**Background**
Telecom and network sites feed a 48 V bus from shelves one rack unit high. Four rectifier power modules stand side by side in each shelf. We need the module: it turns single-phase mains into isolated 54 V DC, and staff replace it while the other three keep running. Left and right are seen from the connector end.

**Goals**
- 2000 W from 200 to 280 V mains, and 1200 W from 100 to 130 V.
- Modules share the load. A failed one must not pull the bus down.
- Ride through 10 ms without mains at full load.
- One person swaps it from the front aisle, without tools, with at most 50 N on any grip and 20 N on any release.
- Full output with 40 °C air at the front. Exhaust at most 20 K warmer. One cooling failure may reduce output but not end it.
- Input, output, service and fault status can be read from the front.

**Constraints**
- The bay takes a body 351.2 mm long, 101.6 wide and 41.4 high. Air runs front to rear, and the shelf has no fans.
- Over the front 30 mm the bay leaves 6 mm of room on the right, with slot edges to push against. Elsewhere its right wall is 0.5 mm away.
- The shelf's keys need a step 6 wide and 4.2 high along the upper right edge as far as the front 30 mm, and a rear notch 6.2 wide, narrowing to 4.4, and 11.5 deep, 40 from the left.
- The shelf's connector has three mains and four DC blades of 30 A and 24 signal contacts. It takes up to 250 N to mate or part, over 7 mm.
- Mass at most 2.5 kg.
- With the module in place, a 12 mm finger reaches no fan or live part from the aisle.
- At least 6 mm of creepage between mains and output.
- 50,000 a year, at a factory cost of at most €130.

The designer's answer:

## What the numbers ask for
- **Current.** 2000 W / 54 V = 37 A. One 30 A blade per pole is too little; two carry 18.5 A each. At 100 V and 94% efficiency, the mains blades carry 1200 / (0.94 × 100) = 12.8 A.
- **Heat.** The expected losses of the main parts add up to 109 W: 50 W on the mains-side power devices, 15 W on the output devices, 28 W in the magnetics, 14 W in the fans and 2 W in the output fuse. With air at 40 °C, a 20 K rise needs 109 / (1.13 × 1005 × 20) = 4.8 l/s. I aim at 5.5 l/s, which gives 17 K and leaves some room for losses in the board, shunts and capacitors.
- **Force.** 250 N at the connector against 50 N at the hand calls for a lever of at least 5 to 1.

## Mains and output leave by the same end

| Choice | Taken | Weighed against it | Why that loses |
|---|---|---|---|
| Power path | Forward on the left, back on the right | Straight from rear to front | 54 V conductors would have to return past the mains parts, with the insulation distance all along |
| Air | Two 38 mm fans | One fan | Its failure ends the airflow |
| Fan size | 38 mm | 40 mm | Only 39.4 mm is free between floor and lid |
| Seating | Lever handle | Direct push | 250 N is five times the hand limit |
| Case | Galvanised steel, 1.0 mm | Steel, 1.5 mm | About 0.10 m² of sheet gains 0.39 kg: 2.58 kg in all |
| Case metal | Galvanised steel | Aluminium | Dearer sheet; the cost target decides |

The transformer sits on the way back. Its primary and secondary pin rows are 44 mm apart. Those of the auxiliary transformer are 15 mm apart.

A boost stage charges the bulk capacitors to 400 V, and a resonant half bridge feeds the transformer. Two 470 µF capacitors are meant to cover the gap: 10 ms takes 2000 / 0.95 × 0.01 = 21.1 J, which lowers them to √(400² − 2 × 21.1 / 0.00094) = 339 V, or 322 V if they are 20% low. Whether the half bridge still makes 54 V there must be worked out. Their cans are 35 mm across and 30 high. A can 35 high would end at 40.6 mm, above the lid's underside at 40.4.

An ORing transistor parts a failed module from the bus. Should it fail shorted, the other three modules could feed a short in this one with 3 × 37 = 111 A, and further shelves or a battery on the bus with more. So a 60 A fuse that can break 100 kA lies between that transistor and the DC blades. The module's own 37 A is 62% of its rating, which leaves room for the warm air there; 111 A is 111 / 60 = 1.85 times its rating, which blows it, though not at once. The output voltage droops slightly with load, so the modules share.

## Getting air into the mains sink
The fans stand side by side behind the front grille. The remaining width on the right holds the lamps and the hinge. Each fan gives 20 CFM, or 9.4 l/s, in free air. The rear slots have about 1140 mm² of opening, so 5.5 l/s leaves at 4.8 m/s.

Both heat sinks use one extrusion, sawn to 116 and 90 mm. It has a 5 mm web and eight fins 15 mm long. The mains fins offer 8 × 2 × 15 × 116 = 27,800 mm². At an assumed 60 W/m²K, 50 W raises them 30 K. A film baffle between boost choke and transformer blocks most of the way past this sink, so that more air takes the fins.

The mains sink counts as live at 400 V. Its fins end 3.9 mm from the lid's side flange and 2.9 mm below the lid, which is lined with film. Leads are cropped 2.8 mm below the board's top and end 1.8 mm above the steel floor, with film between.

## Moving the connector with one hand
The handle turns about a pin near the right front corner. Its free end is 87.4 mm across from the pin. No point of the lower claw is more than 13.3 mm from the pin, so the ratio stays above 87.4 / 13.3 = 6.6 over the connector's 7 mm, and 250 N needs at most 38 N at the free end, before friction. In the middle of the two windows, 48.9 and 24.4 mm from the pin, it takes up to 68 and 136 N, so the windows need bars against fingers.

Shut, the lower claw stands 4.4 mm out of the right side, and on its way up to 5.1 mm. At 78° open it lies 0.5 mm inside it, so the module can slide. With 1 mm of bite on a slot edge 0.5 mm from the case, it draws the module out by about 9 mm, less its play in the slot, which the brief doesn't give and which must stay under 2 mm. Inwards it has more travel. A post in the floor stops the claw at 78°, and the handle is then the grip.

The handle is 2 mm S355 steel, with windows 23 and 20 mm wide for air. A torsion spring throws it open. A tooth at its free end drops into a window in a leaf spring, 0.5 × 14 mm. To free it, the leaf moves 1.8 mm at about 39 mm from its last rivet: 3 × 190,000 × 0.146 × 1.8 / 39³ ≈ 2.5 N.

## Closing the corner behind the hinge
The handle needs an open corner, which would lead fingers past the fans. A wall folded from the base closes it and carries the light pipe. A wing of the front grille shuts the side towards the fan. Front vents are 3.5 mm wide, the latch's opening is 3.8 mm, and the gaps round wing and wall, seen from the front, are at most 5 mm. Behind the lamp wall, an opening of about 10 × 10 mm stays above the right wall, where the bay covers it.

## Materials and processes

| Piece | Material | Process and what it asks |
|---|---|---|
| Base, cover | Galvanised steel DX51D, 1.0 | Progressive dies: one thickness, 1 mm bend radius, reliefs at tabs, collars for threads |
| Handle | S355 steel, 2.0, nickel plated | Progressive die, tumbled: holes clear of bends |
| Hinge pin | 23MnB4 steel | Cold headed, knurl and groove rolled, hardened, plated |
| Latch spring | 301 stainless, 0.5 | Progressive die: 2 mm bend radii |
| Handle spring | 301 stainless wire, 0.8 | Wound on a wire bender |
| Heat sinks | Aluminium 6063-T6 | One extrusion, sawn, drilled, tapped |
| Liners, baffle | Flame-retardant polycarbonate film, 0.5 | Steel-rule die, folded hot |
| Thermal pads | Filled silicone, 0.5 | Steel-rule die |
| Main board, three cards | FR4, 1.6 | Etched and soldered; main board in four layers |
| Light pipe | Clear flame-retardant polycarbonate | Moulded with draft, pegs heat-staked |

At 50,000 a year the case dies pay, and coated strip needs no finishing afterwards. Connector, fans, magnetics, capacitors, semiconductors, output fuse, clip, standoffs and screws are bought.

## Order of assembly
1. Press the solder pins into the sinks, then screw on the devices over their pads.
2. Solder connector, sinks, output fuse, large parts and cards to the main board. Steady the heavy parts with silicone.
3. Fit top liner, fans, baffle and lead holders to the cover.
4. Press standoffs and stop into the base. Rivet the latch spring and stake the light pipe.
5. Place handle and spring, press the hinge pin up through them and clip it.
6. Lay in the liner, then the board, and drive its ten screws.
7. Stand the cover on edge, plug in the fans, close it and drive five flush screws.

## Check against the brief

| Target | Verdict |
|---|---|
| 2000 W and 1200 W over the mains ranges | To be tested |
| Load sharing, bus protected | To be tested: sharing, and how soon the output fuse blows at 111 A, 1.85 times its rating |
| 10 ms ride-through | To be tested; 339 V left by calculation, 322 V with low capacitors |
| Grip at most 50 N, 250 N over 7 mm | Missed at the windows, with up to 136 N, until they are barred; 38 N at the free end, before friction. Stroke open: about 9 mm less slot play, to be asked of the buyer |
| Release at most 20 N | Met by calculation: about 2.5 N |
| Full output at 40 °C, exhaust at most 20 K warmer | To be tested; 17 K at 5.5 l/s |
| Runs on after one cooling failure | To be tested |
| Four status signals | Not shown yet: one light pipe serves four lamps, which must still be placed on their card |
| Envelope, keys | Met when shut: 351.2 × 101.6 × 41.4 mm; at the front right the lid's ear stands 1.0 mm out and the swinging claw up to 5.1, of 6 allowed; the opened handle's corner stands 8.1 out and clears the bay only with the module about 9 mm forward, so it must be trimmed to 6 |
| Connector | Met: seven blades, 24 signal contacts, at most 18.5 A of 30 |
| Mass at most 2.5 kg | Met: 2.19 kg |
| 12 mm finger | Met from the aisle: gaps up to 5 mm |
| 6 mm creepage | To be tested; the board layout rule is 7 mm |
| €130 | Not costed: a priced parts list is due before release; coated strip, one sink extrusion and catalogue parts serve it |

Weak spots that stay open:
- At 50 N on its end, the handle is estimated at 300 of its 355 MPa, so it needs a load test, and a wider lower arm if it yields.
- The fans have no flaps, so air can flow back through a stopped one. They need them if one fan alone can't keep the module running.
- The front capacitor's live can stands only about 3 mm from a fan screw, so a film shield must go between them.
- There is no output choke, and the boards' small parts, among them the mains fuse, output capacitors and lamps, are not modelled. They must be drawn in before ripple and fault behaviour are tested.
- Should the ORing transistor and the stage behind it both fail shorted, the bus is pulled down until the output fuse blows. With only the other three modules feeding it, that may take seconds or longer, so the time needs a test. If it is too long for the bus, a second ORing transistor must go in series.

design.py (build123d, millimetres) builds the pieces and their assembly, and ends with product, the parts list, where each made piece names the folder of its shop programs. Its other words: bodies: what moves as one, the first standing still; joins: how the copies of a body hold; joints: a tree, each at 0 in the pose drawn; after: joints that move first; holds_by: the pair that keeps a setting, or hand, or load; stops: copies that meet at the end of a range; springs: their two ends; cables: drawn only; order: each copy with the way it comes from, and how far; show: about six seconds of the product at work; part_of: the larger machine; limbs: a latch, tab or flap that bends as part of its piece; yearly: how many are made in a year; spec: the ratings, loads, sizes and flows of such a product; tools: tool points with their payload. Part 1 of 2:

FILE: design.py
"""Hot-swap rectifier module, 54 V, 2000 W. The connector end lies at y = 0, the handle at the far end."""
import math

from build123d import *

LENGTH, W, H = 351.2, 101.6, 41.4

# Case
CASE = 340  # length without the handle
T, R, GAP = 1, 1, 0.1  # sheet, inner bend radius, room between base and cover
BEND = R + T  # from an outer face to the start of the radius
RELIEF = 1.2  # width of a bend relief
REBATE_W, REBATE_H, REBATE_END = 6, 4.2, 312  # the step that keys it to the shelf
RISER, LEDGE = W - REBATE_W, H - REBATE_H
LIP = 11  # the cover's flanges inside the walls
LEFT_TABS = [(1, 8.6), (163.5, 172), (313.5, 322)]  # from, to; they lie in notches of the walls
RIGHT_TABS = [(0, 6.8), (21.5, 125.5), (161, 169)]
FRONT_TAB_RELIEF, WALL_DROP = 2.4, 6
LEFT_SCREWS, RIGHT_SCREWS, SCREW_DROP = (100, 270), (145, 290), 7
CASE_SCREW, CASE_SCREW_L, CASE_HEAD, CASE_HEAD_H = 2.5, 4, 4.6, 0.65  # M2.5 with an undercut head for thin sheet
CASE_SEAT, CASE_HOLE, COLLAR = 4.7, 3.3, 0.9  # its countersink and its tapped collar

# Rear grille
SLOTS, SLOT_PITCH, SLOT_W, END_SLOT_W = 15, 6.65, 4.5, 4
GRILLE_Z, SLOT_Z, SLOT_TOP = 20.1, 21.8, 39.8
SHORT_SLOTS = {5: 35.6, 6: 35.6, 14: 34.4}  # their tops, under the notch and the rebate
LEG_W, REAR_SCREW = 13, (6.6, 4)
WINDOW_X, WINDOW_H, WINDOWS = 2.7, 5, [(13.9, 7.2), (7.2, 8.2)]  # lower edge, width
NOTCH_X, NOTCH_W, NOTCH_TIP, NOTCH_L, NOTCH_Z = 40, 6.2, 4.4, 11.5, 37.7

# Front grille
FRONT_FOLD, FRONT_FOOT, FRONT_SHOULDER = (11.2, 83.6), T + 0.3, 38.2
VENTS, VENT_X, VENT_PITCH, VENT_W, VENT_BAR = 12, 16.7, 5.05, 3.5, 1.6
TONGUES, TONGUE_W, FLOOR_END = (26, 64), 8, 342

# Behind the hinge, the lamp wall of the base and a wing of the front grille close the case
LAMP_WALL, LAMP_WALL_X, LAMP_WALL_Z = 323, 84.2, (4, 37.7)  # its outer face, its free end, and the room between the claws
WING_END, WING_Z = 326.8, (4.2, 35.4)

# Handle
HINGE, EAR_R, EAR_ROOT = (93.4, 333.4), 9.2, 323.5
BOSS_D, BOSS_H = 8, 0.6  # embossed in the floor: the handle turns on it, the pin's head lies under it
HANDLE_T, HANDLE_R, HANDLE_X, HANDLE_Z, HANDLE_BACK = 2, 1.6, (6, 88), (T + BOSS_H, H - T - 0.3), 342.8
HUB_R, ARM_R, TAPER = 6.5, 2, (53, 70)
NECKS, SHOULDERS = (CASE + 0.3, HANDLE_BACK), (91, 89)  # the lower arm carries the lever's moment
SIGHT_X, SIGHT_Z = 83, 10  # the face ends short of the lamps
LOWER_CLAW, NOSE_R = [(4.5, -4.5), (17.5, 8), (4.5, 3)], 1.5  # corners about the hinge: it levers the module 8.5 in and out
UPPER_CLAW = (38, 10.5, 4)  # angle, length, width: it locks
SWING, STOP_REACH, STOP_D, STOP_H = 78, 7, 7.1, 3
RECESS_X, RECESS_H, FINGER_H, TOOTH_Y, TOOTH_H, TOOTH_L, TOOTH_PLAY = 23, 10, 26, 342, 6, 1.8, 0.6
GRIPS, GRIP_H = [(33, 56), (59, 79)], 23  # windows for the fingers and the air

# Hinge pin: knurled into the base, guided in the cover, with a clip over the lower arm
PIN_HOLE, PIN_D, PIN_TIP, PIN_HEAD, PIN_PLAY, KNURL = 4, 3.95, 3, 5.5, 0.2, 0.08
GROOVE_Z, GROOVE_D, GROOVE_W, CLIP_D, CLIP_T = HANDLE_Z[0] + HANDLE_T + 0.2, 3.2, 0.65, 7, 0.6  # DIN 6799

# Torsion spring on the pin: it throws the handle open and keeps it at its stop, with 58 to 28 N mm
WIRE, COIL_R, COIL_PITCH, COILS, LEG_ANGLE = 0.8, 2.8, 0.85, 9.25, 45
COIL_FREE = -150  # degrees: it is wound up as it is fitted
COIL_Z = GROOVE_Z + CLIP_T + WIRE / 2 + 0.05

# Latch spring and its countersunk rivets
LEAF_T, LEAF_R, LEAF_H = 0.5, 2, 14
LEAF_Y, LEAF_FLARE, LEAF_RIVETS = (288, 308, 328, 347), 3, (293, 304)  # its end and its three bends
LEAF_X = HANDLE_X[0] - LEAF_T / 2
LEAF_GATE, LEAF_PRESS = (3, 6.8), 4  # its way through the front; degrees to release
RIVET_D, RIVET_HOLE, RIVET_HEAD, RIVET_TAIL = 2.5, 2.6, 4, 1

# Fans, 38 frame with holes 30 apart
FAN_S, FAN_T, FAN_P, FAN_HOLE, FAN_BORE, FAN_HUB, FAN_STRUT = 38, 28, 30, 3.4, 36, 20, 3
FANS, FAN_Y, FAN_BLADES, FAN_TWIST = (26, 64.5), CASE - T - FAN_T, 5, 55
FAN_SCREWS = [(x + side * s * FAN_P / 2, H / 2 + s * FAN_P / 2) for x, side in zip(FANS, (-1, 1)) for s in (1, -1)]
LEAD_D, LEAD_Y, HOLDERS, HOLDER_L = 3, 306.5, (36, 70, 89), 8  # the sleeved leads run in holders under the lid

# Boards and liners
PCB, STANDOFF, STANDOFF_D, FILM, WASHER_T = 1.6, 4, 4.2, 0.5, 0.5
DECK = STANDOFF + PCB  # top of the main board
BOARD_X, BOARD_Y, BOARD_TONGUE = (3, 98.6), (12.3, 304), (84, 320.5)
PLUG_SUPPORTS = [(17.4, 18.5), (93.2, 18.5)]  # these screws pass through the connector's ears
SUPPORTS = PLUG_SUPPORTS + [(46.5, 32), (47.7, 109), (7.5, 122), (44.5, 183), (87, 190), (8.5, 252), (32, 299.5), (78, 299.5)]
LINER_H, LINER_WALL_END, TOP_LINER_X, TOP_LINER_Y = 25, 286, (3.2, 91.6), (14, FAN_Y - 0.3)
BAFFLE_X, BAFFLE_Y, BAFFLE_Z, BAFFLE_FOOT = (36, 91), 185, 14, 12  # parts boost choke from transformer, and turns the air into the fins
PITCH, CARD_ROW, LEAD_L, LEAD_PLAY = 2.54, 4.5, 2.8, 0.3  # all leads are cropped to this length after soldering
CONTROL_CARD, LAMP_CARD, SHELF_CARD = (44, 32), (15, 30.4), (18, 24)
LAMP_X, LAMP_Y, LAMP_HOLE, PEG_X, PEG_Y, PEG_D = 3.6, (11, 16.5, 22, 27.5), 3.5, -3, (12, 26.5), 2
PIPE_T, PIPE_L, PIPE_D = 2.5, 23, 3.6  # its rods end just behind the handle's face
PEG_PLAY, STAKE_D, STAKE_H = 0.2, 3, 0.8

# Connector: blade-and-pin header, blades at 7.62 (mains) and 6.35 (DC), pins at 2.54
PLUG_X, PLUG_Z, PLUG_Y = (13.8, 96.8), (2.2, 18), (0.3, 12, 25)  # face, back of the nose, back of the body
PLUG_WALL, PLUG_END, PLUG_EAR, GUIDE_Z, GUIDE_D = 1.2, 7.7, 3, 12, 5.6
BLADES = [27.4 + 7.62 * min(k, 3) + 6.35 * max(k - 3, 0) for k in range(7)]
BLADE_W, BLADE_Z, BLADE_LEAD = 3, (6.2, 11.8), 1.2
BLADE_Y, SIGNAL_Y, ENABLE_Y = 2, 2.5, 3.8  # their tips: enable makes last; the shelf's longer earth contact makes first
COLUMNS = [74.3 + PITCH * k for k in range(6)]
TAILS, ROW_Z, SIGNAL = [15 + PITCH * k for k in range(4)], 6.4, 0.64

# Heat sinks and power devices
WEB, FIN_L, FIN_T, FIN_PITCH, FINS, SCREW_LANE = 5, 15, 1, 3.6, 8, 5.2  # live fins stay 3.9 from the case
SINK_LIFT, SINK_PIN, SINK_PIN_END, SINK_PIN_DEPTH = 1, 2, 3, 6
DEVICE_Z, DEVICE_PITCH, PAD_T, LEAD_OFF = 18, 18, 0.5, 2.4  # screw over the board; leads off the back
TO247, BRIDGE, SENSOR = (15.9, 5, 3.5, 24.2), (30, 4.6, 7, 27), (8, 4.5, 8, 22)  # width, thickness, foot and top over the board
MAINS_ROW, MAINS_BAYS = [BRIDGE, TO247, TO247, SENSOR, TO247, TO247], [34, DEVICE_PITCH, DEVICE_PITCH, 10, DEVICE_PITCH, DEVICE_PITCH]
MAINS_SINK_L, OUTPUT_SINK_L = sum(MAINS_BAYS), 5 * DEVICE_PITCH
MAINS_SEATS = [sum(MAINS_BAYS[:k]) + bay / 2 for k, bay in enumerate(MAINS_BAYS)]
OUTPUT_SEATS = [DEVICE_PITCH * (k + 0.5) for k in range(5)]


def on_board(x, y, angle=0):
    return Location((x, y, DECK), angle)


# A sink runs along its own x, with its flat face on y = 0 and its fins toward +y.
MAINS_SINK, OUTPUT_SINK = on_board(26, 130, 90), on_board(73, 132, -90)
MAINS_DEVICES = [MAINS_SINK * Pos(x, -PAD_T) for x in MAINS_SEATS]
OUTPUT_DEVICES = [OUTPUT_SINK * Pos(x, -PAD_T) for x in OUTPUT_SEATS]

# Parts that stand on the main board: their places, their leads' diameter, their leads in the order of the pins
TO247_LEADS = [(x, -LEAD_OFF) for x in (-5.45, 0, 5.45)]
PARTS = {
    "Bridge": (MAINS_DEVICES[:1], 1.1, [(x, -LEAD_OFF) for x in (-12.5, -2.5, 5, 12.5)]),
    "Boost switch": (MAINS_DEVICES[1:2], 1.3, TO247_LEADS),
    "Boost diode": (MAINS_DEVICES[2:3], 1.3, TO247_LEADS[::2]),
    "Sink sensor": (MAINS_DEVICES[3:4], 0.7, [(side * PITCH / 2, -LEAD_OFF) for side in (-1, 1)]),
    "Primary switch": (MAINS_DEVICES[4:], 1.3, TO247_LEADS),
    "Rectifier FET": (OUTPUT_DEVICES[:4], 1.3, TO247_LEADS),
    "ORing FET": (OUTPUT_DEVICES[4:], 1.3, TO247_LEADS),
    "Filter choke": ([on_board(28.75, y) for y in (67, 97)], 1.4, [(-11.25, -5), (-11.25, 5), (11.25, 5), (11.25, -5)]),
    "Boost choke": ([on_board(58, 208.5)], 1.6, [(0, -15), (-13, -7.5)]),
    "Bulk capacitor": ([on_board(53.5, y, 90) for y in (248, 284.5)], 1.7, [(-5, 0), (5, 0)]),  # the live cans keep clear of the fans' screws
    "Resonant choke": ([on_board(23.5, 277.5, 90)], 1.4, [(-10, -8), (0, -8)]),
    "Transformer": ([on_board(70.5, 160)], 1.8, [(6.5, 22), (-3.5, 22)] + [(x, -22) for x in (13, 9.5, 3, -0.5, -7, -10.5)]),
    "Auxiliary transformer": ([on_board(86.5, 283, -90)], 0.8, [(x, -7.5) for x in (2.3, 8, -4, -8)] + [(x, 7.5) for x in (-8, -3)]),
    "Gate transformer": ([on_board(26, 255)], 0.7, [(-3.5, 5), (-1, 5), (-3.5, -5), (-1, -5), (4, -5), (4, 5)]),
    "Output fuse": ([on_board(57.5, 48)], 1.6, [(x, y) for y in (-14, 14) for x in (-2.5, 2.5)]),  # between ORing FET and DC blades
    "Control header": ([on_board(6.5, 281, 90)], 0.7, [(PITCH * (k - 6.5), 0) for k in range(14)]),
    "Lamp header": ([on_board(91.5, 316.5, 180)], 0.7, [(PITCH * (k - 2), 0) for k in range(5)]),
    "Shelf header": ([on_board(94, 34.5, 90)], 0.7, [(PITCH * (k - 3), 0) for k in range(7)]),
    "Blade": ([on_board(x, 0) for x in BLADES], BLADE_LEAD, [(0, y) for y in TAILS]),
    "Enable pin": ([on_board(COLUMNS[1], 0)], SIGNAL, [(0, TAILS[0])]),
    **{f"Signal pin {row}": ([on_board(x, 0) for x in COLUMNS if (row, x) != ("A", COLUMNS[1])], SIGNAL, [(0, y)]) for row, y in zip("ABCD", TAILS)},
    "Sink pin": ([sink * Pos(x, WEB / 2) for sink, length in ((MAINS_SINK, MAINS_SINK_L), (OUTPUT_SINK, OUTPUT_SINK_L))
                  for x in (SINK_PIN_END, length - SINK_PIN_END)], SINK_PIN, [(0, 0)]),
}
FAN_PLUGS = [(91.3, 311.8), (91.3, 306)]
CHOKE, CAN = (40, 18, 30), (35, 30)  # the boost choke over its winding: diameter, hole, height; a bulk capacitor
ON_HEADER = Pos(0, -PITCH / 2) * Rot(90, 0, 0)  # a card stands against its header
CONTROL_AT, LAMP_AT, SHELF_AT = (PARTS[f"{name} header"][0][0] * ON_HEADER for name in ("Control", "Lamp", "Shelf"))
PIPE_AT = Pos(0, LAMP_WALL - LAMP_AT.position.Y) * LAMP_AT
UP = (Align.CENTER, Align.CENTER, Align.MIN)


def block(x, y, z, mode=Mode.ADD):
    """A box between three pairs of coordinates."""
    with Locations((x[0], y[0], z[0])):
        Box(x[1] - x[0], y[1] - y[0], z[1] - z[0], align=Align.MIN, mode=mode)


def panel(u, v, radius=0, mode=Mode.ADD):
    """A rectangle between two pairs of coordinates."""
    with Locations((sum(u) / 2, sum(v) / 2)):
        size = u[1] - u[0], v[1] - v[0]
        RectangleRounded(*size, radius, mode=mode) if radius else Rectangle(*size, mode=mode)


def folded(*points, t=T, r=R):
    """The section of a sheet that is bent along a centre line."""
    with BuildSketch() as section:
        with BuildLine():
            FilletPolyline(*points, radius=r + t / 2)
        trace(line_width=t)
    return section.sketch


def around(middle, size):
    return middle - size / 2, middle + size / 2


def facing(point, normal):
    return Plane(origin=point, z_dir=normal)


# Case screws: planes on the outer skin, looking outward
REAR_SEAT = facing((REAR_SCREW[0], 0, REAR_SCREW[1]), (0, -1, 0))
SIDE_SEATS = [facing((0, y, H - SCREW_DROP), (-1, 0, 0)) for y in LEFT_SCREWS] + [facing((W, y, LEDGE - SCREW_DROP), (1, 0, 0)) for y in RIGHT_SCREWS]
LEAF_SEATS = [facing((0, y, H / 2), (-1, 0, 0)) for y in LEAF_RIVETS]
CLAW_BACK = Edge.make_line(*LOWER_CLAW[:2])
STOP = (Pos(*HINGE) * Rot(0, 0, -SWING) * Pos(CLAW_BACK @ 0 + (CLAW_BACK % 0) * STOP_REACH + (CLAW_BACK % 0).cross(Vector(0, 0, STOP_D / 2)))).position


def countersink(seats, d=CASE_SEAT, hole=CASE_HOLE):
    with Locations(*seats):
        CounterSinkHole(hole / 2, d / 2, T, 90)


def collar(seats):
    """Tapped collars in the sheet behind the outer skin."""
    with Locations(*[seat.offset(-(2 * T + GAP + COLLAR)) for seat in seats]):
        Cylinder((CASE_SCREW + T) / 2, COLLAR, align=UP)
        Cylinder(CASE_SCREW / 2, COLLAR + T, align=UP, mode=Mode.SUBTRACT)


def make_base():
    mid, tab_y, eye = T / 2, T + GAP + T / 2, REAR_SCREW[1] - T - GAP * 2
    rear_tab, front_tab = (BEND, REAR_SCREW[1] + eye), (BEND, FRONT_SHOULDER)
    rear_root, front_root, lamp_root = T + GAP + BEND, CASE - BEND, LAMP_WALL - BEND
    with BuildPart() as base:
        with BuildSketch(Plane.XZ):
            add(folded((mid, H), (mid, mid), (W - mid, mid), (W - mid, LEDGE)))
        extrude(amount=-CASE)
        # Notches for the cover's tabs
        for k, (a, b) in enumerate(LEFT_TABS):
            room = (T, GAP * 4, FRONT_TAB_RELIEF + RELIEF)[k]
            block((0, T), (a - room, b + min(room, FRONT_TAB_RELIEF)), (H - T, H), Mode.SUBTRACT)
        for a, b in RIGHT_TABS:
            block((W - T, W), (a - GAP * 4, b + GAP * 4), (LEDGE - T, H), Mode.SUBTRACT)
        # The right wall drops, and turns inward as the lamp wall
        block((W - T, W), (REBATE_END, CASE), (LEDGE - WALL_DROP, H), Mode.SUBTRACT)
        block((HINGE[0], W), (lamp_root, CASE), (0, H), Mode.SUBTRACT)
        block((W - BEND, W), (lamp_root - T, CASE), (0, LAMP_WALL_Z[0]), Mode.SUBTRACT)
        with BuildSketch(Plane.XY.offset(LAMP_WALL_Z[0])):
            add(folded((W - mid, lamp_root - T), (W - mid, LAMP_WALL - mid), (W - 2 * BEND, LAMP_WALL - mid)))
        extrude(amount=LEDGE - WALL_DROP - LAMP_WALL_Z[0])
        with BuildSketch(Plane.XZ.offset(-LAMP_WALL)):
            panel((LAMP_WALL_X, W - BEND - T / 2), LAMP_WALL_Z, 1)
        extrude(amount=T)
        for x, rows, d in ((LAMP_X, LAMP_Y, LAMP_HOLE), (PEG_X, PEG_Y, PEG_D)):
            with Locations(*[PIPE_AT * Pos(x, y) for y in rows]):
                Hole(d / 2, T)
        with BuildSketch():  # hinge ear, and the floor under the front grille
            panel((LEAF_GATE[1] + RELIEF, HINGE[0]), (EAR_ROOT, FLOOR_END), 1.5)
            panel((HINGE[0], W - BEND), (REBATE_END, HINGE[1]))
            with Locations(HINGE):
                Circle(W - T / 2 - HINGE[0])
        extrude(amount=T)
        for z, mode in ((T, Mode.ADD), (0, Mode.SUBTRACT)):
            with Locations((*HINGE, z)):
                Cone(BOSS_D / 2 + BOSS_H, BOSS_D / 2, BOSS_H, align=UP, mode=mode)
        # Screw tab behind the grille's leg
        block((0, LEG_W + GAP * 4), (0, rear_root + RELIEF), (0, BEND), Mode.SUBTRACT)
        block((0, T), (0, rear_root), (0, rear_tab[1]), Mode.SUBTRACT)
        block((0, T), (0, rear_root + T / 2), (rear_tab[1], rear_tab[1] + RELIEF), Mode.SUBTRACT)
        with BuildSketch(Plane.XY.offset(rear_tab[0])):
            add(folded((mid, rear_root + T), (mid, tab_y), (REAR_SCREW[0], tab_y)))
        extrude(amount=rear_tab[1] - rear_tab[0])
        with BuildSketch(REAR_SEAT.offset(-T - GAP)):
            Circle(eye)
        extrude(amount=-T)
        # Tab that shuts the gap round the latch spring
        block((0, LEAF_GATE[1] + RELIEF), (front_root - RELIEF, CASE), (0, BEND), Mode.SUBTRACT)
        block((0, T), (front_root, CASE), (0, front_tab[1]), Mode.SUBTRACT)
        block((0, T), (front_root - T / 2, CASE), (front_tab[1], front_tab[1] + RELIEF), Mode.SUBTRACT)
        with BuildSketch(Plane.XY.offset(front_tab[0])):
            add(folded((mid, front_root - T), (mid, CASE - mid), (LEAF_GATE[1] - GAP * 2, CASE - mid)))
        extrude(amount=front_tab[1] - front_tab[0])
        block(LEAF_GATE, (front_root, CASE), around(H / 2, LEAF_H + T), Mode.SUBTRACT)
        with BuildSketch():
            with Locations(*SUPPORTS):
                Circle(STANDOFF_D / 2)
            with Locations(HINGE):
                Circle(PIN_HOLE / 2)
            with Locations(STOP):
                Circle(STOP_D / 2)
            with Locations(*[(x, CASE - mid) for x in TONGUES]):
                RectangleRounded(TONGUE_W + 0.6, T + 0.4, 0.3)
        extrude(amount=T + BOSS_H, mode=Mode.SUBTRACT)
        countersink(SIDE_SEATS)
        countersink(LEAF_SEATS, RIVET_HEAD, RIVET_HOLE)
        collar([REAR_SEAT])
    return base.part

def make_cover():
    top, ledge, inside, riser = H - T / 2, LEDGE - T / 2, T + GAP + T / 2, RISER - T / 2
    under, start, lip_root = (H - T, H), BEND + T / 2 + RELIEF, T + GAP + BEND + T / 2
    flat_end, edge = RISER - T - R, RISER - GAP * 2  # where the rebate's bend starts; the top's edge at its ends
    with BuildPart() as cover:
        with BuildSketch(Plane.XZ):
            add(folded((inside, H - LIP), (inside, top), (riser, top), (riser, ledge), (W - inside, ledge), (W - inside, LEDGE - LIP)))
        extrude(amount=-CASE)
        # Tabs stay flat between the lips
        for (a, b), relief in zip(LEFT_TABS, (RELIEF, RELIEF, FRONT_TAB_RELIEF)):
            block((0, lip_root + relief - RELIEF), (a - relief, b + relief), (0, H), Mode.SUBTRACT)
            block((0, 2 * lip_root), (a, b), under)
        for a, b in RIGHT_TABS:
            block((W - lip_root, W), (a - RELIEF, b + RELIEF), (0, H), Mode.SUBTRACT)
            block((RISER + R, W), (a, b), (LEDGE - T, LEDGE))
        # The rebate's ends, and the hinge ear
        block((flat_end - T, RISER + R), (0, start), (0, H), Mode.SUBTRACT)
        block((flat_end - T / 2, W), (REBATE_END, CASE), (0, H), Mode.SUBTRACT)
        with BuildSketch(Plane.XY.offset(H - T)):
            panel((flat_end - T, edge), (REBATE_END + RELIEF, HINGE[1]))
            panel((FRONT_FOLD[1] + RELIEF, HINGE[0] + 1.5), (EAR_ROOT, HINGE[1] + EAR_R), 1.5)
            with Locations(HINGE):
                Circle(EAR_R)
        extrude(amount=T)
        with Locations((*HINGE, H)):
            Hole((PIN_TIP + PIN_PLAY) / 2, T)

        # Rear grille
        block((0, flat_end), (0, BEND), under, Mode.SUBTRACT)
        block((0, T + GAP), (0, BEND + T / 2), under, Mode.SUBTRACT)
        with BuildSketch(Plane.YZ.offset(T + GAP)):
            add(folded((start - RELIEF, top), (T / 2, top), (T / 2, SLOT_Z)))
        extrude(amount=edge - T - GAP)
        with BuildSketch(Plane.XZ):
            panel((T + GAP, W - T - GAP), (GRILLE_Z, LEDGE - T - GAP * 4), 1.5)
            panel((T + GAP, LEG_W), (0, SLOT_TOP - BEND), 1.5)
        extrude(amount=-T)
        with BuildSketch(Plane.XZ):
            for k in range(SLOTS):
                x = W / 2 + (k - SLOTS // 2) * SLOT_PITCH
                narrow = SLOT_W - END_SLOT_W
                panel((x - SLOT_W / 2 + narrow * (k == 0), x + SLOT_W / 2 - narrow * (k == SLOTS - 1)), (SLOT_Z, SHORT_SLOTS.get(k, SLOT_TOP)), 0.3)
            for z, width in WINDOWS:
                panel((WINDOW_X, WINDOW_X + width), (z, z + WINDOW_H), 0.3)
        extrude(amount=-BEND, mode=Mode.SUBTRACT)
        with BuildSketch(Plane.XY.offset(NOTCH_Z)) as notch:  # key notch
            Polygon(*[(NOTCH_X + side * w / 2, y) for side in (1, -1) for w, y in ((NOTCH_W, 0), (NOTCH_W, BEND), (NOTCH_TIP, NOTCH_L))[::side]], align=None)
            fillet(notch.vertices().group_by(Axis.Y)[-1], 2)
        extrude(amount=H, mode=Mode.SUBTRACT)
        countersink([REAR_SEAT])

        # Front grille, which carries the fans
        block((0, 2 * BEND), (CASE - BEND - T / 2, CASE), (0, FRONT_SHOULDER + GAP * 4), Mode.SUBTRACT)
        block((FRONT_FOLD[0] - RELIEF, FRONT_FOLD[1] + RELIEF), (CASE - BEND - T / 2, CASE), under, Mode.SUBTRACT)
        with BuildSketch(Plane.YZ.offset(FRONT_FOLD[0])):
            add(folded((CASE - BEND - T, top), (CASE - T / 2, top), (CASE - T / 2, FRONT_FOOT)))
        extrude(amount=FRONT_FOLD[1] - FRONT_FOLD[0])
        with BuildSketch(Plane.XZ.offset(-CASE)):
            panel((LEAF_GATE[1], FRONT_FOLD[0]), (FRONT_FOOT, FRONT_SHOULDER))
            for x in TONGUES:
                panel(around(x, TONGUE_W), (GAP, BEND), 0.5)
        extrude(amount=T)
        with BuildSketch(Plane.XY.offset(WING_Z[0])):
            wing = FRONT_FOLD[1] + R + T / 2
            add(folded((FRONT_FOLD[1] - T, CASE - T / 2), (wing, CASE - T / 2), (wing, WING_END)))
        extrude(amount=WING_Z[1] - WING_Z[0])
        with BuildSketch(Plane.XZ.offset(-CASE)):
            for k in range(-1, VENTS + 1):
                x = VENT_X + k * VENT_PITCH
                near = [z for sx, z in FAN_SCREWS if abs(sx - x) < VENT_PITCH]  # a screw's land shortens it
                low = min([z + 3.5 for z in near if z < H / 2] or [FRONT_FOOT + 2])
                high = min([z - 3.5 for z in near if z > H / 2] or [H + T])
                panel(around(x, VENT_W), (low, (H - VENT_BAR) / 2), 0.3)
                panel(around(x, VENT_W), ((H + VENT_BAR) / 2, high), 0.3)
        extrude(amount=BEND + RELIEF, mode=Mode.SUBTRACT)  # the vents run out past the fold
        with Locations(*[facing((x, CASE, z), (0, 1, 0)) for x, z in FAN_SCREWS]):
            Hole(1.6, T)
        collar(SIDE_SEATS)
    return cover.part


def make_handle():
    t, (left, right), (low, high) = HANDLE_T, HANDLE_X, HANDLE_Z
    face, root = LENGTH - t / 2, LENGTH - t - HANDLE_R
    hub = [(HINGE[0] + s * HUB_R * math.sqrt(0.5), HINGE[1] + s * HUB_R * math.sqrt(0.5)) for s in (-1, 1)]
    with BuildSketch() as lower:
        Polygon(*LOWER_CLAW, align=None)
        fillet(lower.vertices().sort_by(Axis.X)[-1], NOSE_R)
    with BuildSketch() as upper:
        angle, length, width = UPPER_CLAW
        with Locations(Rot(0, 0, -angle)):
            SlotCenterPoint((length / 2, 0), (length, 0), width)
    with BuildPart() as handle:
        with BuildSketch(Plane.YZ.offset(left)):
            add(folded((HANDLE_BACK, low + t / 2), (face, low + t / 2), (face, high - t / 2), (HANDLE_BACK, high - t / 2), t=t, r=HANDLE_R))
        extrude(amount=right - left)
        block((SIGHT_X, right), (CASE, LENGTH), (SIGHT_Z, H), Mode.SUBTRACT)
        for z, neck, shoulder, claw in zip((low, high - t), NECKS, SHOULDERS, (lower, upper)):
            with BuildSketch(Plane.XY.offset(z)) as arm:
                Polygon((TAPER[0], root), (TAPER[0], HANDLE_BACK), (TAPER[1], neck), (FRONT_FOLD[1] + BEND, neck), *hub, (shoulder, root), align=None)
                with Locations(HINGE):
                    Circle(HUB_R)
                    add(claw.sketch)
                    Circle((PIN_D + PIN_PLAY) / 2, mode=Mode.SUBTRACT)
                fillet(arm.vertices().filter_by(lambda v: v.Y < neck + GAP and FRONT_FOLD[1] < v.X < HINGE[0] - PIN_D), ARM_R)
            extrude(amount=t)
        with BuildSketch(Plane.XY.offset(high - t)):  # shuts against the front grille
            panel(around(TONGUES[0], TONGUE_W), (CASE, root), 1)
        extrude(amount=t)
        # The free end steps back to a tooth, and leaves room for a finger
        block((left, RECESS_X + 2 * t), (root, LENGTH), around(H / 2, FINGER_H), Mode.SUBTRACT)
        with BuildSketch(Plane.XY.offset((H - RECESS_H) / 2)):
            add(folded((RECESS_X + 3 * t, face), (RECESS_X, face), (RECESS_X, TOOTH_Y + t / 2), (left, TOOTH_Y + t / 2), t=t, r=HANDLE_R))
        extrude(amount=RECESS_H)
        block((left - TOOTH_L, left), (TOOTH_Y, TOOTH_Y + t), around(H / 2, TOOTH_H))
        with BuildSketch(Plane.XZ.offset(-LENGTH)):
            for span in GRIPS:
                panel(span, around((low + high) / 2, GRIP_H), 3)
        extrude(amount=t, mode=Mode.SUBTRACT)
    return handle.part


def spring_path():
    """About the hinge: a leg from the lamp wall, the coils, and a leg to the handle's face."""
    with BuildLine() as path:
        coils = Helix(COIL_PITCH, COILS * COIL_PITCH, COIL_R)
        for end, reach in ((0, LAMP_WALL - HINGE[1]), (1, LENGTH - HANDLE_T - HINGE[1])):
            leg = abs(reach) / math.sin(math.radians(LEG_ANGLE)) - COIL_R - WIRE / 2
            level = Vector(*tuple(coils % end)[:2]).normalized()
            Line(coils @ end, coils @ end + level * math.copysign(leg, reach))
    return Pos(0, 0, COIL_Z) * Rot(0, 0, LEG_ANGLE - 90) * path.wire()


def make_handle_spring():
    path = spring_path()
    with BuildPart() as spring:
        with BuildSketch(Plane(path @ 0, z_dir=path % 0)):
            Circle(WIRE / 2)
        sweep(path=path, is_frenet=True)
    return spring.part


def pin_profile(grooved=True):
    """Radius and height, from the axis round to the axis."""
    r, tip, shoulder, edge = PIN_D / 2, PIN_TIP / 2, H - T - GAP, 0.3
    head = [(0, 0), (PIN_HEAD / 2, 0), (PIN_HEAD / 2, BOSS_H)]
    knurl = [((PIN_HOLE + KNURL) / 2, BOSS_H), ((PIN_HOLE + KNURL) / 2, BOSS_H + T), (r, BOSS_H + T)]
    groove = [(r, GROOVE_Z), (GROOVE_D / 2, GROOVE_Z), (GROOVE_D / 2, GROOVE_Z + GROOVE_W), (r, GROOVE_Z + GROOVE_W)]
    return [*head, *(knurl + groove if grooved else [(r, BOSS_H)]), (r, shoulder), (tip, shoulder), (tip, H - edge), (tip - edge, H), (0, H)]


def make_hinge_pin():
    with BuildPart() as pin:
        with BuildSketch(Plane.XZ):
            Polygon(*pin_profile(), align=None)
        revolve(axis=Axis.Z)
    return pin.part


def make_latch_spring():
    wall = T + LEAF_T / 2
    with BuildPart() as leaf:
        with BuildSketch(Plane.XY.offset((H - LEAF_H) / 2)):
            add(folded(*zip((wall, wall, LEAF_X, LEAF_X), LEAF_Y), (LEAF_X - LEAF_FLARE, LENGTH - LEAF_T / 2), t=LEAF_T, r=LEAF_R))
        extrude(amount=LEAF_H)
        with BuildSketch(Plane.YZ):
            panel((TOOTH_Y - TOOTH_PLAY, TOOTH_Y + HANDLE_T + TOOTH_PLAY), around(H / 2, TOOTH_H + 2), 0.25)
            with Locations(*[(y, H / 2) for y in LEAF_RIVETS]):
                Circle(RIVET_HOLE / 2)
        extrude(amount=LEAF_GATE[1], mode=Mode.SUBTRACT)
    return leaf.part


def make_liner():
    mid = T + FILM / 2
    with BuildPart() as liner:
        with BuildSketch(Plane.XZ.offset(-T)):
            add(folded((mid, LINER_H), (mid, mid), (W - mid, mid), (W - mid, LINER_H), t=FILM))
        extrude(amount=T - BOARD_Y[1])
        block((0, LEG_W + T), (0, BOARD_Y[0] - 4), (0, H), Mode.SUBTRACT)  # room for the rear screw
        block((0, BOARD_X[0]), (LINER_WALL_END, CASE), (0, H), Mode.SUBTRACT)  # and for the latch spring
        with Locations(*[(x, y, T + FILM) for x, y in SUPPORTS]):
            Hole(STANDOFF_D / 2 + 0.2, FILM)
    return liner.part


def make_top_liner():
    with BuildPart() as liner:
        with BuildSketch():
            panel(TOP_LINER_X, TOP_LINER_Y, 2)
        extrude(amount=FILM)
    return liner.part


def make_baffle():
    foot = H - T - 1.5 * FILM
    with BuildPart() as baffle:
        with BuildSketch(Plane.YZ.offset(BAFFLE_X[0])):
            add(folded((BAFFLE_Y - BAFFLE_FOOT, foot), (BAFFLE_Y, foot), (BAFFLE_Y, BAFFLE_Z), t=FILM))
        extrude(amount=BAFFLE_X[1] - BAFFLE_X[0])
    return baffle.part


def sink_section():
    """Web and fins, with a wider gap behind the tapped holes."""
    levels = sorted(DEVICE_Z + side * (SCREW_LANE / 2 + k * FIN_PITCH) for side in (-1, 1) for k in range(FINS // 2))
    with BuildSketch() as section:
        panel((0, WEB), (SINK_LIFT, levels[-1] + FIN_T / 2))
        for z in levels:
            panel((WEB, WEB + FIN_L), around(z, FIN_T))
        fillet(section.vertices(), 0.4)
    return section.sketch


def make_sink(length, seats):
    with BuildPart() as sink:
        with BuildSketch(Plane.YZ):
            add(sink_section())
        extrude(amount=length)
        with Locations(*[facing((x, 0, DEVICE_Z), (0, -1, 0)) for x in seats]):
            Hole(1.5, WEB)  # M3
        with Locations(*[facing((x, WEB / 2, SINK_LIFT), (0, 0, -1)) for x in (SINK_PIN_END, length - SINK_PIN_END)]):
            Hole(SINK_PIN / 2, SINK_PIN_DEPTH)
    return sink.part


def make_mains_sink():
    return make_sink(MAINS_SINK_L, MAINS_SEATS)


def make_output_sink():
    return make_sink(OUTPUT_SINK_L, OUTPUT_SEATS)


def make_pad(length, seats):
    with BuildPart() as pad:
        with BuildSketch(Plane.XZ):
            panel((0, length), (SINK_LIFT, BRIDGE[3] + 3), 1)
            with Locations(*[(x, DEVICE_Z) for x in seats]):
                Circle(1.6, mode=Mode.SUBTRACT)
        extrude(amount=PAD_T)
    return pad.part


def make_mains_pad():
    return make_pad(MAINS_SINK_L, MAINS_SEATS)


def make_output_pad():
    return make_pad(OUTPUT_SINK_L, OUTPUT_SEATS)


def board_outline():
    return [(BOARD_X[0], BOARD_Y[0]), (BOARD_X[1], BOARD_Y[0]), (BOARD_X[1], BOARD_TONGUE[1]), BOARD_TONGUE,
            (BOARD_TONGUE[0], BOARD_Y[1]), (BOARD_X[0], BOARD_Y[1])]


def make_main_board():
    with BuildPart() as board:
        with BuildSketch() as plan:
            Polygon(*board_outline(), align=None)
            fillet(plan.vertices(), 1)
            with Locations(*SUPPORTS):
                Circle(1.6, mode=Mode.SUBTRACT)
            for places, d, leads in PARTS.values():
                with Locations(*[tuple((at * Pos(*lead)).position)[:2] for at in places for lead in leads]):
                    Circle((d + LEAD_PLAY) / 2, mode=Mode.SUBTRACT)
        extrude(amount=PCB)
    return board.part


def make_card(size, header):
    _, d, leads = PARTS[header]
    with BuildPart() as card:
        with BuildSketch():
            panel(around(0, size[0]), (0, size[1]), 1)
            with Locations(*[(x, CARD_ROW) for x, _ in leads]):
                Circle((d + LEAD_PLAY) / 2, mode=Mode.SUBTRACT)
        extrude(amount=PCB)
    return card.part


def make_control_card():
    return make_card(CONTROL_CARD, "Control header")


def make_lamp_card():
    return make_card(LAMP_CARD, "Lamp header")


def make_shelf_card():
    return make_card(SHELF_CARD, "Shelf header")


def make_light_pipe(staked=True):
    """Four rods on a plate, whose underside is z = 0; two pegs are heat-staked behind the lamp wall."""
    peg = PEG_D - PEG_PLAY
    head, height = (STAKE_D, STAKE_H) if staked else (peg, STAKE_H * (STAKE_D / peg) ** 2)
    with BuildPart() as pipe:
        with BuildSketch():
            panel((PEG_X - 2.5, LAMP_X + 3), (LAMP_Y[0] - 3, LAMP_Y[-1] + 3), 2)
        extrude(amount=PIPE_T, taper=2)
        with BuildSketch(Plane.XY.offset(PIPE_T)):
            with Locations(*[(LAMP_X, y) for y in LAMP_Y]):
                Circle(PIPE_D / 2)
        extrude(amount=PIPE_L - PIPE_T, taper=1)
        fillet([wire.edge() for wire in pipe.faces().filter_by(Plane.XY).sort_by(Axis.Z)[1].inner_wires()], 0.7)
        with Locations(*[(PEG_X, y, -T) for y in PEG_Y]):
            Cylinder(peg / 2, T, align=UP)
            with Locations((0, 0, -height)):
                Cylinder(head / 2, height, align=UP)
    return pipe.part


# Bought parts. Those on the board have its top at z = 0.
def add_leads(name, top):
    _, d, leads = PARTS[name]
    with Locations(*[(x, y, -LEAD_L) for x, y in leads]):
        Cylinder(d / 2, LEAD_L + top, align=UP)


def make_device(name, size=TO247):
    width, thick, foot, top = size
    with BuildPart() as device:
        block(around(0, width), (-thick, 0), (foot, top))
        chamfer(device.edges().filter_by(Axis.Z).group_by(Axis.Y)[0], 0.6)
        with Locations(facing((0, -thick, DEVICE_Z), (0, -1, 0))):
            Hole(1.8, thick)
        add_leads(name, foot)
    return device.part


def make_toroid(name, d, bore, thick, foot=1.5):
    """A wound ring that stands on a base."""
    with BuildPart() as choke:
        with BuildSketch(Plane.XZ):
            with Locations((0, d / 2 + foot / 2)):
                Circle(d / 2)
                Circle(bore / 2, mode=Mode.SUBTRACT)
        extrude(amount=thick / 2, both=True)
        fillet(choke.edges().filter_by(GeomType.CIRCLE), 3)
        block(around(0, d - 2), around(0, thick), (0, foot))
        add_leads(name, 0)
    return choke.part


def make_boost_choke(foot=1.5):
    """Two stacked powder cores under one winding, lying on an insulating plate."""
    d, bore, height = CHOKE
    with BuildPart() as choke:
        with Locations((0, 0, foot)):
            add(make_ring(d, bore, height))
        fillet(choke.edges().filter_by(GeomType.CIRCLE), 4)
        Cylinder(d / 2, foot, align=UP)
        add_leads("Boost choke", foot + 4)
    return choke.part


def make_ferrite(name, width, length, height, rail):
    """A coil between two ferrite halves, on a bobbin with two rails of pins."""
    with BuildPart() as part:
        block(around(0, width), around(0, length), (4, height - 2))
        block(around(0, 0.8 * width), around(0, 0.7 * length), (0, height), Mode.SUBTRACT)
        with Locations(Location((0, 0, height / 2 + 1), (90, 0, 0))):
            Cylinder(min(height, 0.8 * width) / 2 - 1, 0.7 * length)
        for side in (-1, 1):
            block(around(0, width - 2), around(side * rail, 5), (0, 4))
        add_leads(name, 0)
    return part.part


def make_bulk_capacitor():
    with BuildPart() as can:
        Cylinder(CAN[0] / 2, CAN[1], align=UP)
        fillet(can.edges().filter_by(GeomType.CIRCLE), 1)
        add_leads("Bulk capacitor", 0)
    return can.part


def make_output_fuse(d=10.3, length=38, cap=10, lift=1):
    """A cartridge that lies clear of the board, with two pins on each cap."""
    with BuildPart() as fuse:
        with Locations(Location((0, 0, lift + d / 2), (90, 0, 0))):
            Cylinder(d / 2 - 0.4, length - 2)
        with Locations(*[Location((0, side * (length - cap) / 2, lift + d / 2), (90, 0, 0)) for side in (-1, 1)]):
            Cylinder(d / 2, cap)
        add_leads("Output fuse", lift + 2)
    return fuse.part


def make_header(name):
    _, d, leads = PARTS[name]
    with BuildPart() as header:
        block(around(0, PITCH * len(leads)), around(0, PITCH), (0, PITCH))
        add_leads(name, CARD_ROW + d)
        with Locations(*[facing((x, 0, CARD_ROW), (0, -1, 0)) for x, _ in leads]):
            Cylinder(d / 2 - 0.02, PITCH / 2 + LEAD_L, align=UP)
    return header.part


def make_sink_pin():
    with BuildPart() as pin:
        Cylinder(SINK_PIN / 2 + 0.5, SINK_LIFT, align=UP)
        Cylinder((SINK_PIN + KNURL) / 2, SINK_LIFT + SINK_PIN_DEPTH - 1.5, align=UP)  # knurled
        add_leads("Sink pin", 0)
    return pin.part


def make_blade():
    """Two leaves, parted at the nose."""
    with BuildPart() as blade:
        block(around(0, BLADE_W), (BLADE_Y, TAILS[-1] + 1), [z - DECK for z in BLADE_Z])
        chamfer(blade.edges().filter_by(Axis.Z).group_by(Axis.Y)[0], 0.6)
        block(around(0, 0.3), (0, PLUG_Y[1] - 3), (0, H), Mode.SUBTRACT)
        add_leads("Blade", BLADE_Z[0] - DECK)
    return blade.part


def make_signal_pin(row, tip=SIGNAL_Y):
    level = ROW_Z - DECK + row * PITCH
    with BuildPart() as pin:
        block(around(0, SIGNAL), (tip, TAILS[row] + SIGNAL / 2), around(level, SIGNAL))
        with Locations((0, TAILS[row], -LEAD_L)):
            Cylinder(SIGNAL / 2 - 0.02, LEAD_L + level, align=UP)
    return pin.part

def make_connector_housing():
    face, nose, back = PLUG_Y
    mouth, depth = (PLUG_X[0] + PLUG_END, PLUG_X[1] - PLUG_END), nose - face - 1.5
    with BuildPart() as housing:
        block(PLUG_X, (face, nose), PLUG_Z)
        block(mouth, (nose, back), (DECK, PLUG_Z[1]))
        block(PLUG_X, (nose, back), (DECK, DECK + PLUG_EAR))  # ears
        with Locations(*[(*at, DECK + PLUG_EAR) for at in PLUG_SUPPORTS]):
            Hole(1.6, PLUG_EAR)
        block(mouth, (face, face + depth), (PLUG_Z[0] + PLUG_WALL, PLUG_Z[1] - PLUG_WALL), Mode.SUBTRACT)
        for funnel, deep, taper in ((0.8, 0.8, 45), (0, depth, 0)):  # pockets for the shelf's guide posts
            with BuildSketch(Plane.XZ.offset(-face)):
                with Locations((sum(PLUG_X) / 2, GUIDE_Z)):
                    SlotOverall(PLUG_X[1] - PLUG_X[0] - 3.2 + 2 * funnel, GUIDE_D + 2 * funnel)
            extrude(amount=deep, dir=(0, 1, 0), taper=taper, mode=Mode.SUBTRACT)
        for contacts, places in (([make_blade()], BLADES), ([make_signal_pin(row) for row in range(len(TAILS))], COLUMNS)):
            add([on_board(x, 0) * contact for x in places for contact in contacts], mode=Mode.SUBTRACT)
    return housing.part


def make_fan_frame():
    with BuildPart() as frame:
        with BuildSketch():
            RectangleRounded(FAN_S, FAN_S, 3)
            Circle(FAN_BORE / 2, mode=Mode.SUBTRACT)
            with GridLocations(FAN_P, FAN_P, 2, 2):
                Circle(FAN_HOLE / 2, mode=Mode.SUBTRACT)
        extrude(amount=FAN_T)
        Cylinder(FAN_HUB / 2, FAN_STRUT, align=UP)
        with PolarLocations((FAN_HUB + FAN_BORE) / 4, 3, -90):
            Box((FAN_BORE - FAN_HUB) / 2 + 1, 2, FAN_STRUT, align=UP)
    return frame.part


def make_fan_rotor():
    low, tall = FAN_STRUT + 0.4, FAN_T - FAN_STRUT - 2.4
    with BuildPart() as rotor:
        with BuildSketch(mode=Mode.PRIVATE) as section:
            panel((FAN_HUB / 2 - 1, FAN_BORE / 2 - 0.5), around(0, 1.4))
        with Locations((0, 0, low + tall / 3)), PolarLocations(0, FAN_BLADES):
            add(Solid.extrude_linear_with_rotation(section.face(), (0, 0, 0), (0, 0, tall / 2), FAN_TWIST))
        with Locations((0, 0, low)):
            Cylinder(FAN_HUB / 2, tall, align=UP)
    return rotor.part


def make_ring(d, bore, height):
    """A standoff or a washer."""
    with BuildPart() as ring:
        Cylinder(d / 2, height, align=UP)
        Hole(bore / 2)
    return ring.part


def make_clip():
    with BuildPart() as clip:
        add(make_ring(CLIP_D, GROOVE_D, CLIP_T))
        block((-CLIP_D, 0), around(0, 2.7), (0, CLIP_T), Mode.SUBTRACT)
    return clip.part


def make_lead_holder():
    """A nylon hook for two leads, hanging from z = 0."""
    with BuildPart() as holder:
        block(around(0, HOLDER_L), around(0, 2 * LEAD_D + 2), (-LEAD_D - 2, 0))
        block(around(0, HOLDER_L), around(0, 2 * LEAD_D), (-LEAD_D - 1, -1), Mode.SUBTRACT)
        block(around(0, HOLDER_L), (LEAD_D, LEAD_D + 1), (-LEAD_D, -1), Mode.SUBTRACT)
    return holder.part


def make_rivet():
    """As set: the head fills its countersink."""
    grip, cone = T + LEAF_T, (RIVET_HEAD - RIVET_HOLE) / 2
    with BuildPart() as rivet:
        with BuildSketch(Plane.XZ):
            Polygon((0, 0), (RIVET_HEAD / 2, 0), (RIVET_HOLE / 2, -cone), (RIVET_HOLE / 2, -grip), (RIVET_HEAD / 2, -grip),
                    (RIVET_HEAD / 2, -grip - RIVET_TAIL), (0, -grip - RIVET_TAIL), align=None)
        revolve(axis=Axis.Z)
    return rivet.part


def make_lock_nut():
    with BuildPart() as nut:
        with BuildSketch():
            RegularPolygon(2.75, 6, major_radius=False)
        extrude(amount=2.4)
        Cylinder(2.4, 4, align=UP)
        Hole(1.5)
    return nut.part


def make_screw(d, length, head, height):
    """Cross-recessed; a pan head of that height, or an undercut countersunk head if it is 0."""
    with BuildPart() as screw:
        with Locations((0, 0, -length)):
            Cylinder(d / 2, length, align=UP)
        if height:
            Cylinder(head / 2, height, align=UP)
            fillet(screw.edges().sort_by(Axis.Z)[-1], height / 2)
        else:
            with Locations((0, 0, -CASE_HEAD_H)):
                Cone(head / 2 - CASE_HEAD_H, head / 2, CASE_HEAD_H, align=UP)
        with BuildSketch(Plane.XZ.offset(-0.3), Plane.YZ.offset(-0.3)):
            Polygon((-d * 0.55, height), (-0.3, height - d * 0.55), (0.3, height - d * 0.55), (d * 0.55, height), align=None)
        extrude(amount=0.6, mode=Mode.SUBTRACT)
    return screw.part


def copies(name, part):
    return [at * part for at in PARTS[name][0]]


FAN_AT = [Location((x, FAN_Y, H / 2), (-90, 0, 0)) for x in FANS]
BOARD_SEATS = [on_board(*at) * Pos(0, 0, PLUG_EAR * (at in PLUG_SUPPORTS)) for at in SUPPORTS]
DEVICE_SEATS = [at * facing((0, -size[1], DEVICE_Z), (0, -1, 0)).location
                for at, size in zip(MAINS_DEVICES + OUTPUT_DEVICES, MAINS_ROW + [TO247] * len(OUTPUT_DEVICES))]

if __name__ == "__main__":
    standoff, washer, nut = make_ring(STANDOFF_D, 3, STANDOFF), make_ring(7, 3.2, WASHER_T), make_lock_nut()
    case_screw, frame, rotor = make_screw(CASE_SCREW, CASE_SCREW_L, CASE_HEAD, 0), make_fan_frame(), make_fan_rotor()
    board_screw, ear_screw, device_screw, fan_screw = (make_screw(3, length, 5.6, 2.4) for length in (5, 8, 10, 35))
    assembly = Compound(children=[
        Location() * make_base(),  # Base-1
        Location() * make_cover(),  # Cover-1
        Location() * make_handle(),  # Handle-1
        Location() * make_latch_spring(),  # Latch spring-1
        Pos(*HINGE) * make_handle_spring(),  # Handle spring-1
        Pos(*HINGE) * make_hinge_pin(),  # Hinge pin-1
        Pos(*HINGE, GROOVE_Z) * make_clip(),  # Clip-1
        Pos(STOP) * make_ring(STOP_D, 4, STOP_H),  # Stop-1
        *[seat.offset((CASE_HEAD - CASE_SEAT) / 2).location * case_screw for seat in [REAR_SEAT] + SIDE_SEATS],  # Case screw
        *[seat.location * make_rivet() for seat in LEAF_SEATS],  # Rivet
        *[Pos(*at) * standoff for at in SUPPORTS],  # Standoff
        Location() * make_liner(),  # Liner-1
        Pos(0, 0, H - T - FILM) * make_top_liner(),  # Top liner-1
        Location() * make_baffle(),  # Baffle-1
        *[Pos(x, LEAD_Y, H - T - FILM) * make_lead_holder() for x in HOLDERS],  # Lead holder
        Pos(0, 0, STANDOFF) * make_main_board(),  # Main board-1
        *[seat * washer for seat in BOARD_SEATS + DEVICE_SEATS],  # Spring washer
        *[seat * Pos(0, 0, WASHER_T) * ear_screw for seat in BOARD_SEATS[:2]],  # Connector screw
        *[seat * Pos(0, 0, WASHER_T) * board_screw for seat in BOARD_SEATS[2:]],  # Board screw
        Location() * make_connector_housing(),  # Connector housing-1
        *copies("Blade", make_blade()),  # Blade
        *copies("Enable pin", make_signal_pin(0, ENABLE_Y)),  # Enable pin
        *copies("Signal pin A", make_signal_pin(0)),  # Signal pin A
        *copies("Signal pin B", make_signal_pin(1)),  # Signal pin B
        *copies("Signal pin C", make_signal_pin(2)),  # Signal pin C
        *copies("Signal pin D", make_signal_pin(3)),  # Signal pin D
        MAINS_SINK * make_mains_sink(),  # Mains sink-1
        MAINS_SINK * make_mains_pad(),  # Mains pad-1
        OUTPUT_SINK * make_output_sink(),  # Output sink-1
        OUTPUT_SINK * make_output_pad(),  # Output pad-1
        *copies("Sink pin", make_sink_pin()),  # Sink pin
        *copies("Bridge", make_device("Bridge", BRIDGE)),  # Bridge
        *copies("Boost switch", make_device("Boost switch")),  # Boost switch
        *copies("Boost diode", make_device("Boost diode")),  # Boost diode
        *copies("Sink sensor", make_device("Sink sensor", SENSOR)),  # Sink sensor
        *copies("Primary switch", make_device("Primary switch")),  # Primary switch
        *copies("Rectifier FET", make_device("Rectifier FET")),  # Rectifier FET
        *copies("ORing FET", make_device("ORing FET")),  # ORing FET
        *[seat * Pos(0, 0, WASHER_T) * device_screw for seat in DEVICE_SEATS],  # Device screw
        *copies("Filter choke", make_toroid("Filter choke", 29, 11, 16)),  # Filter choke
        *copies("Boost choke", make_boost_choke()),  # Boost choke
        *copies("Bulk capacitor", make_bulk_capacitor()),  # Bulk capacitor
        *copies("Output fuse", make_output_fuse()),  # Output fuse
        *copies("Resonant choke", make_ferrite("Resonant choke", 27, 20, 21, 8)),  # Resonant choke
        *copies("Transformer", make_ferrite("Transformer", 40, 42, 31, 22)),  # Transformer
        *copies("Auxiliary transformer", make_ferrite("Auxiliary transformer", 22, 20, 18, 7.5)),  # Auxiliary transformer
        *copies("Gate transformer", make_ferrite("Gate transformer", 13, 13, 13, 5)),  # Gate transformer
        *copies("Control header", make_header("Control header")),  # Control header
        CONTROL_AT * make_control_card(),  # Control card-1
        *copies("Lamp header", make_header("Lamp header")),  # Lamp header
        LAMP_AT * make_lamp_card(),  # Lamp card-1
        *copies("Shelf header", make_header("Shelf header")),  # Shelf header
        SHELF_AT * make_shelf_card(),  # Shelf card-1
        PIPE_AT * make_light_pipe(),  # Light pipe-1
        *[at * frame for at in FAN_AT],  # Fan frame
        *[at * rotor for at in FAN_AT],  # Fan rotor
        *[facing((x, CASE, z), (0, 1, 0)).location * fan_screw for x, z in FAN_SCREWS],  # Fan screw
        *[facing((x, FAN_Y, z), (0, -1, 0)).location * nut for x, z in FAN_SCREWS],  # Fan nut
    ])


def each(name, first=1, last=None):
    return [f"{name}-{k}" for k in range(first, (last or len(PARTS[name][0])) + 1)]


def made(folder, material, finish, **more):
    return {"folder": folder, "material": material, "finish": finish, **more}


def bought(name, material, finish, grams, **more):
    return {"bought": name, "material": material, "finish": finish, "grams": grams, **more}


def put(names, way, travel):
    return {"put": names, "from": way, "travel": travel}


def sink_steps(side, devices, pins, first, last, way):
    washers = each("Spring washer", len(SUPPORTS) + first, len(SUPPORTS) + last)
    return {"group": side, "steps": [{"put": [f"{side} sink-1"]}, put(pins, BELOW, 10), put([f"{side} pad-1"], way, 10),
                                     put(devices, way, 10), put(washers, way, 10), put(each("Device screw", first, last), way, 15)]}


def lead(fan, plug, side):
    """From the fan's upper strut through the holders, under the last fan screw, and down to the plug."""
    y, z = LEAD_Y + side * LEAD_D / 2, H - T - FILM - 1 - LEAD_D / 2
    way = sorted([[x, y, z] for x in HOLDERS if x > fan] + [[FAN_SCREWS[2][0], y, FAN_SCREWS[2][1] - 2 * LEAD_D]])
    return {"d": LEAD_D, "finish": "black rubber",
            "through": [["case", [fan, FAN_Y, z], REAR], *[["case", at, RIGHT] for at in way], ["case", [*plug, DECK + 6], BELOW]]}


ABOVE, BELOW, LEFT, RIGHT, FRONT, REAR = [0, 0, 1], [0, 0, -1], [-1, 0, 0], [1, 0, 0], [0, 1, 0], [0, -1, 0]
STEEL, CONNECTOR = "galvanised steel DX51D", "right-angle power and signal header, 7 blades 30 A, 24 pins"
FAN = "axial fan 38 x 38 x 28, 12 V 7 W 20 CFM 450 Pa, four wires in a 4 kV glass-silicone sleeve"
MAINS_SIDE = each("Bridge") + each("Boost switch") + each("Boost diode") + each("Sink sensor") + each("Primary switch")
OUTPUT_SIDE = each("Rectifier FET") + each("ORing FET")
LARGE = [name for part in PARTS if part.lower().endswith(("choke", "transformer", "capacitor")) for name in each(part)]
SIGNAL_PINS = ["Enable pin"] + [f"Signal pin {row}" for row in "ABCD"]
SPRING_TIPS = sorted((list(tip + Vector(HINGE)) for tip in spring_path().positions([0, 1])), key=lambda tip: tip[2])
CONTACTS = [name for part in ["Blade"] + SIGNAL_PINS for name in each(part)]

product = {
    "name": "Hot-swap rectifier module, 54 V, 2000 W",
    "yearly": 50000,
    "part_of": "1U power shelf",
    "pieces": {
        "Base": made("base", STEEL, "zinc steel"),
        "Cover": made("cover", STEEL, "zinc steel"),
        "Handle": made("handle", "structural steel S355", "nickel"),  # S355MC strip
        "Hinge pin": made("hinge_pin", "bolt steel 23MnB4", "zinc steel"),
        "Latch spring": made("latch_spring", "stainless spring steel 301", "stainless steel", flexible=True),
        "Handle spring": made("handle_spring", "stainless spring steel 301", "stainless steel", flexible=True),
        "Liner": made("liner", "PC V0", "black plastic"),
        "Top liner": made("top_liner", "PC V0", "black plastic"),
        "Baffle": made("baffle", "PC V0", "black plastic"),
        "Mains sink": made("mains_sink", "aluminium 6063-T6", "aluminium"),
        "Output sink": made("output_sink", "aluminium 6063-T6", "aluminium"),
        "Mains pad": made("mains_pad", "silicone", "grey rubber"),  # both pads: ceramic-filled on glass cloth, 2 W/mK
        "Output pad": made("output_pad", "silicone", "grey rubber"),
        "Main board": made("main_board", "FR4", "green plastic"),
        "Control card": made("control_card", "FR4", "green plastic"),
        "Lamp card": made("lamp_card", "FR4", "green plastic"),
        "Shelf card": made("shelf_card", "FR4", "green plastic"),
        "Light pipe": made("light_pipe", "PC V0", "clear", set=True),
        "Clip": {"bought": "DIN6799 3.2"},
        "Stop": {"bought": "STANDOFF M4x3"},  # its thread stays empty
        "Standoff": {"bought": "STANDOFF M3x4"},
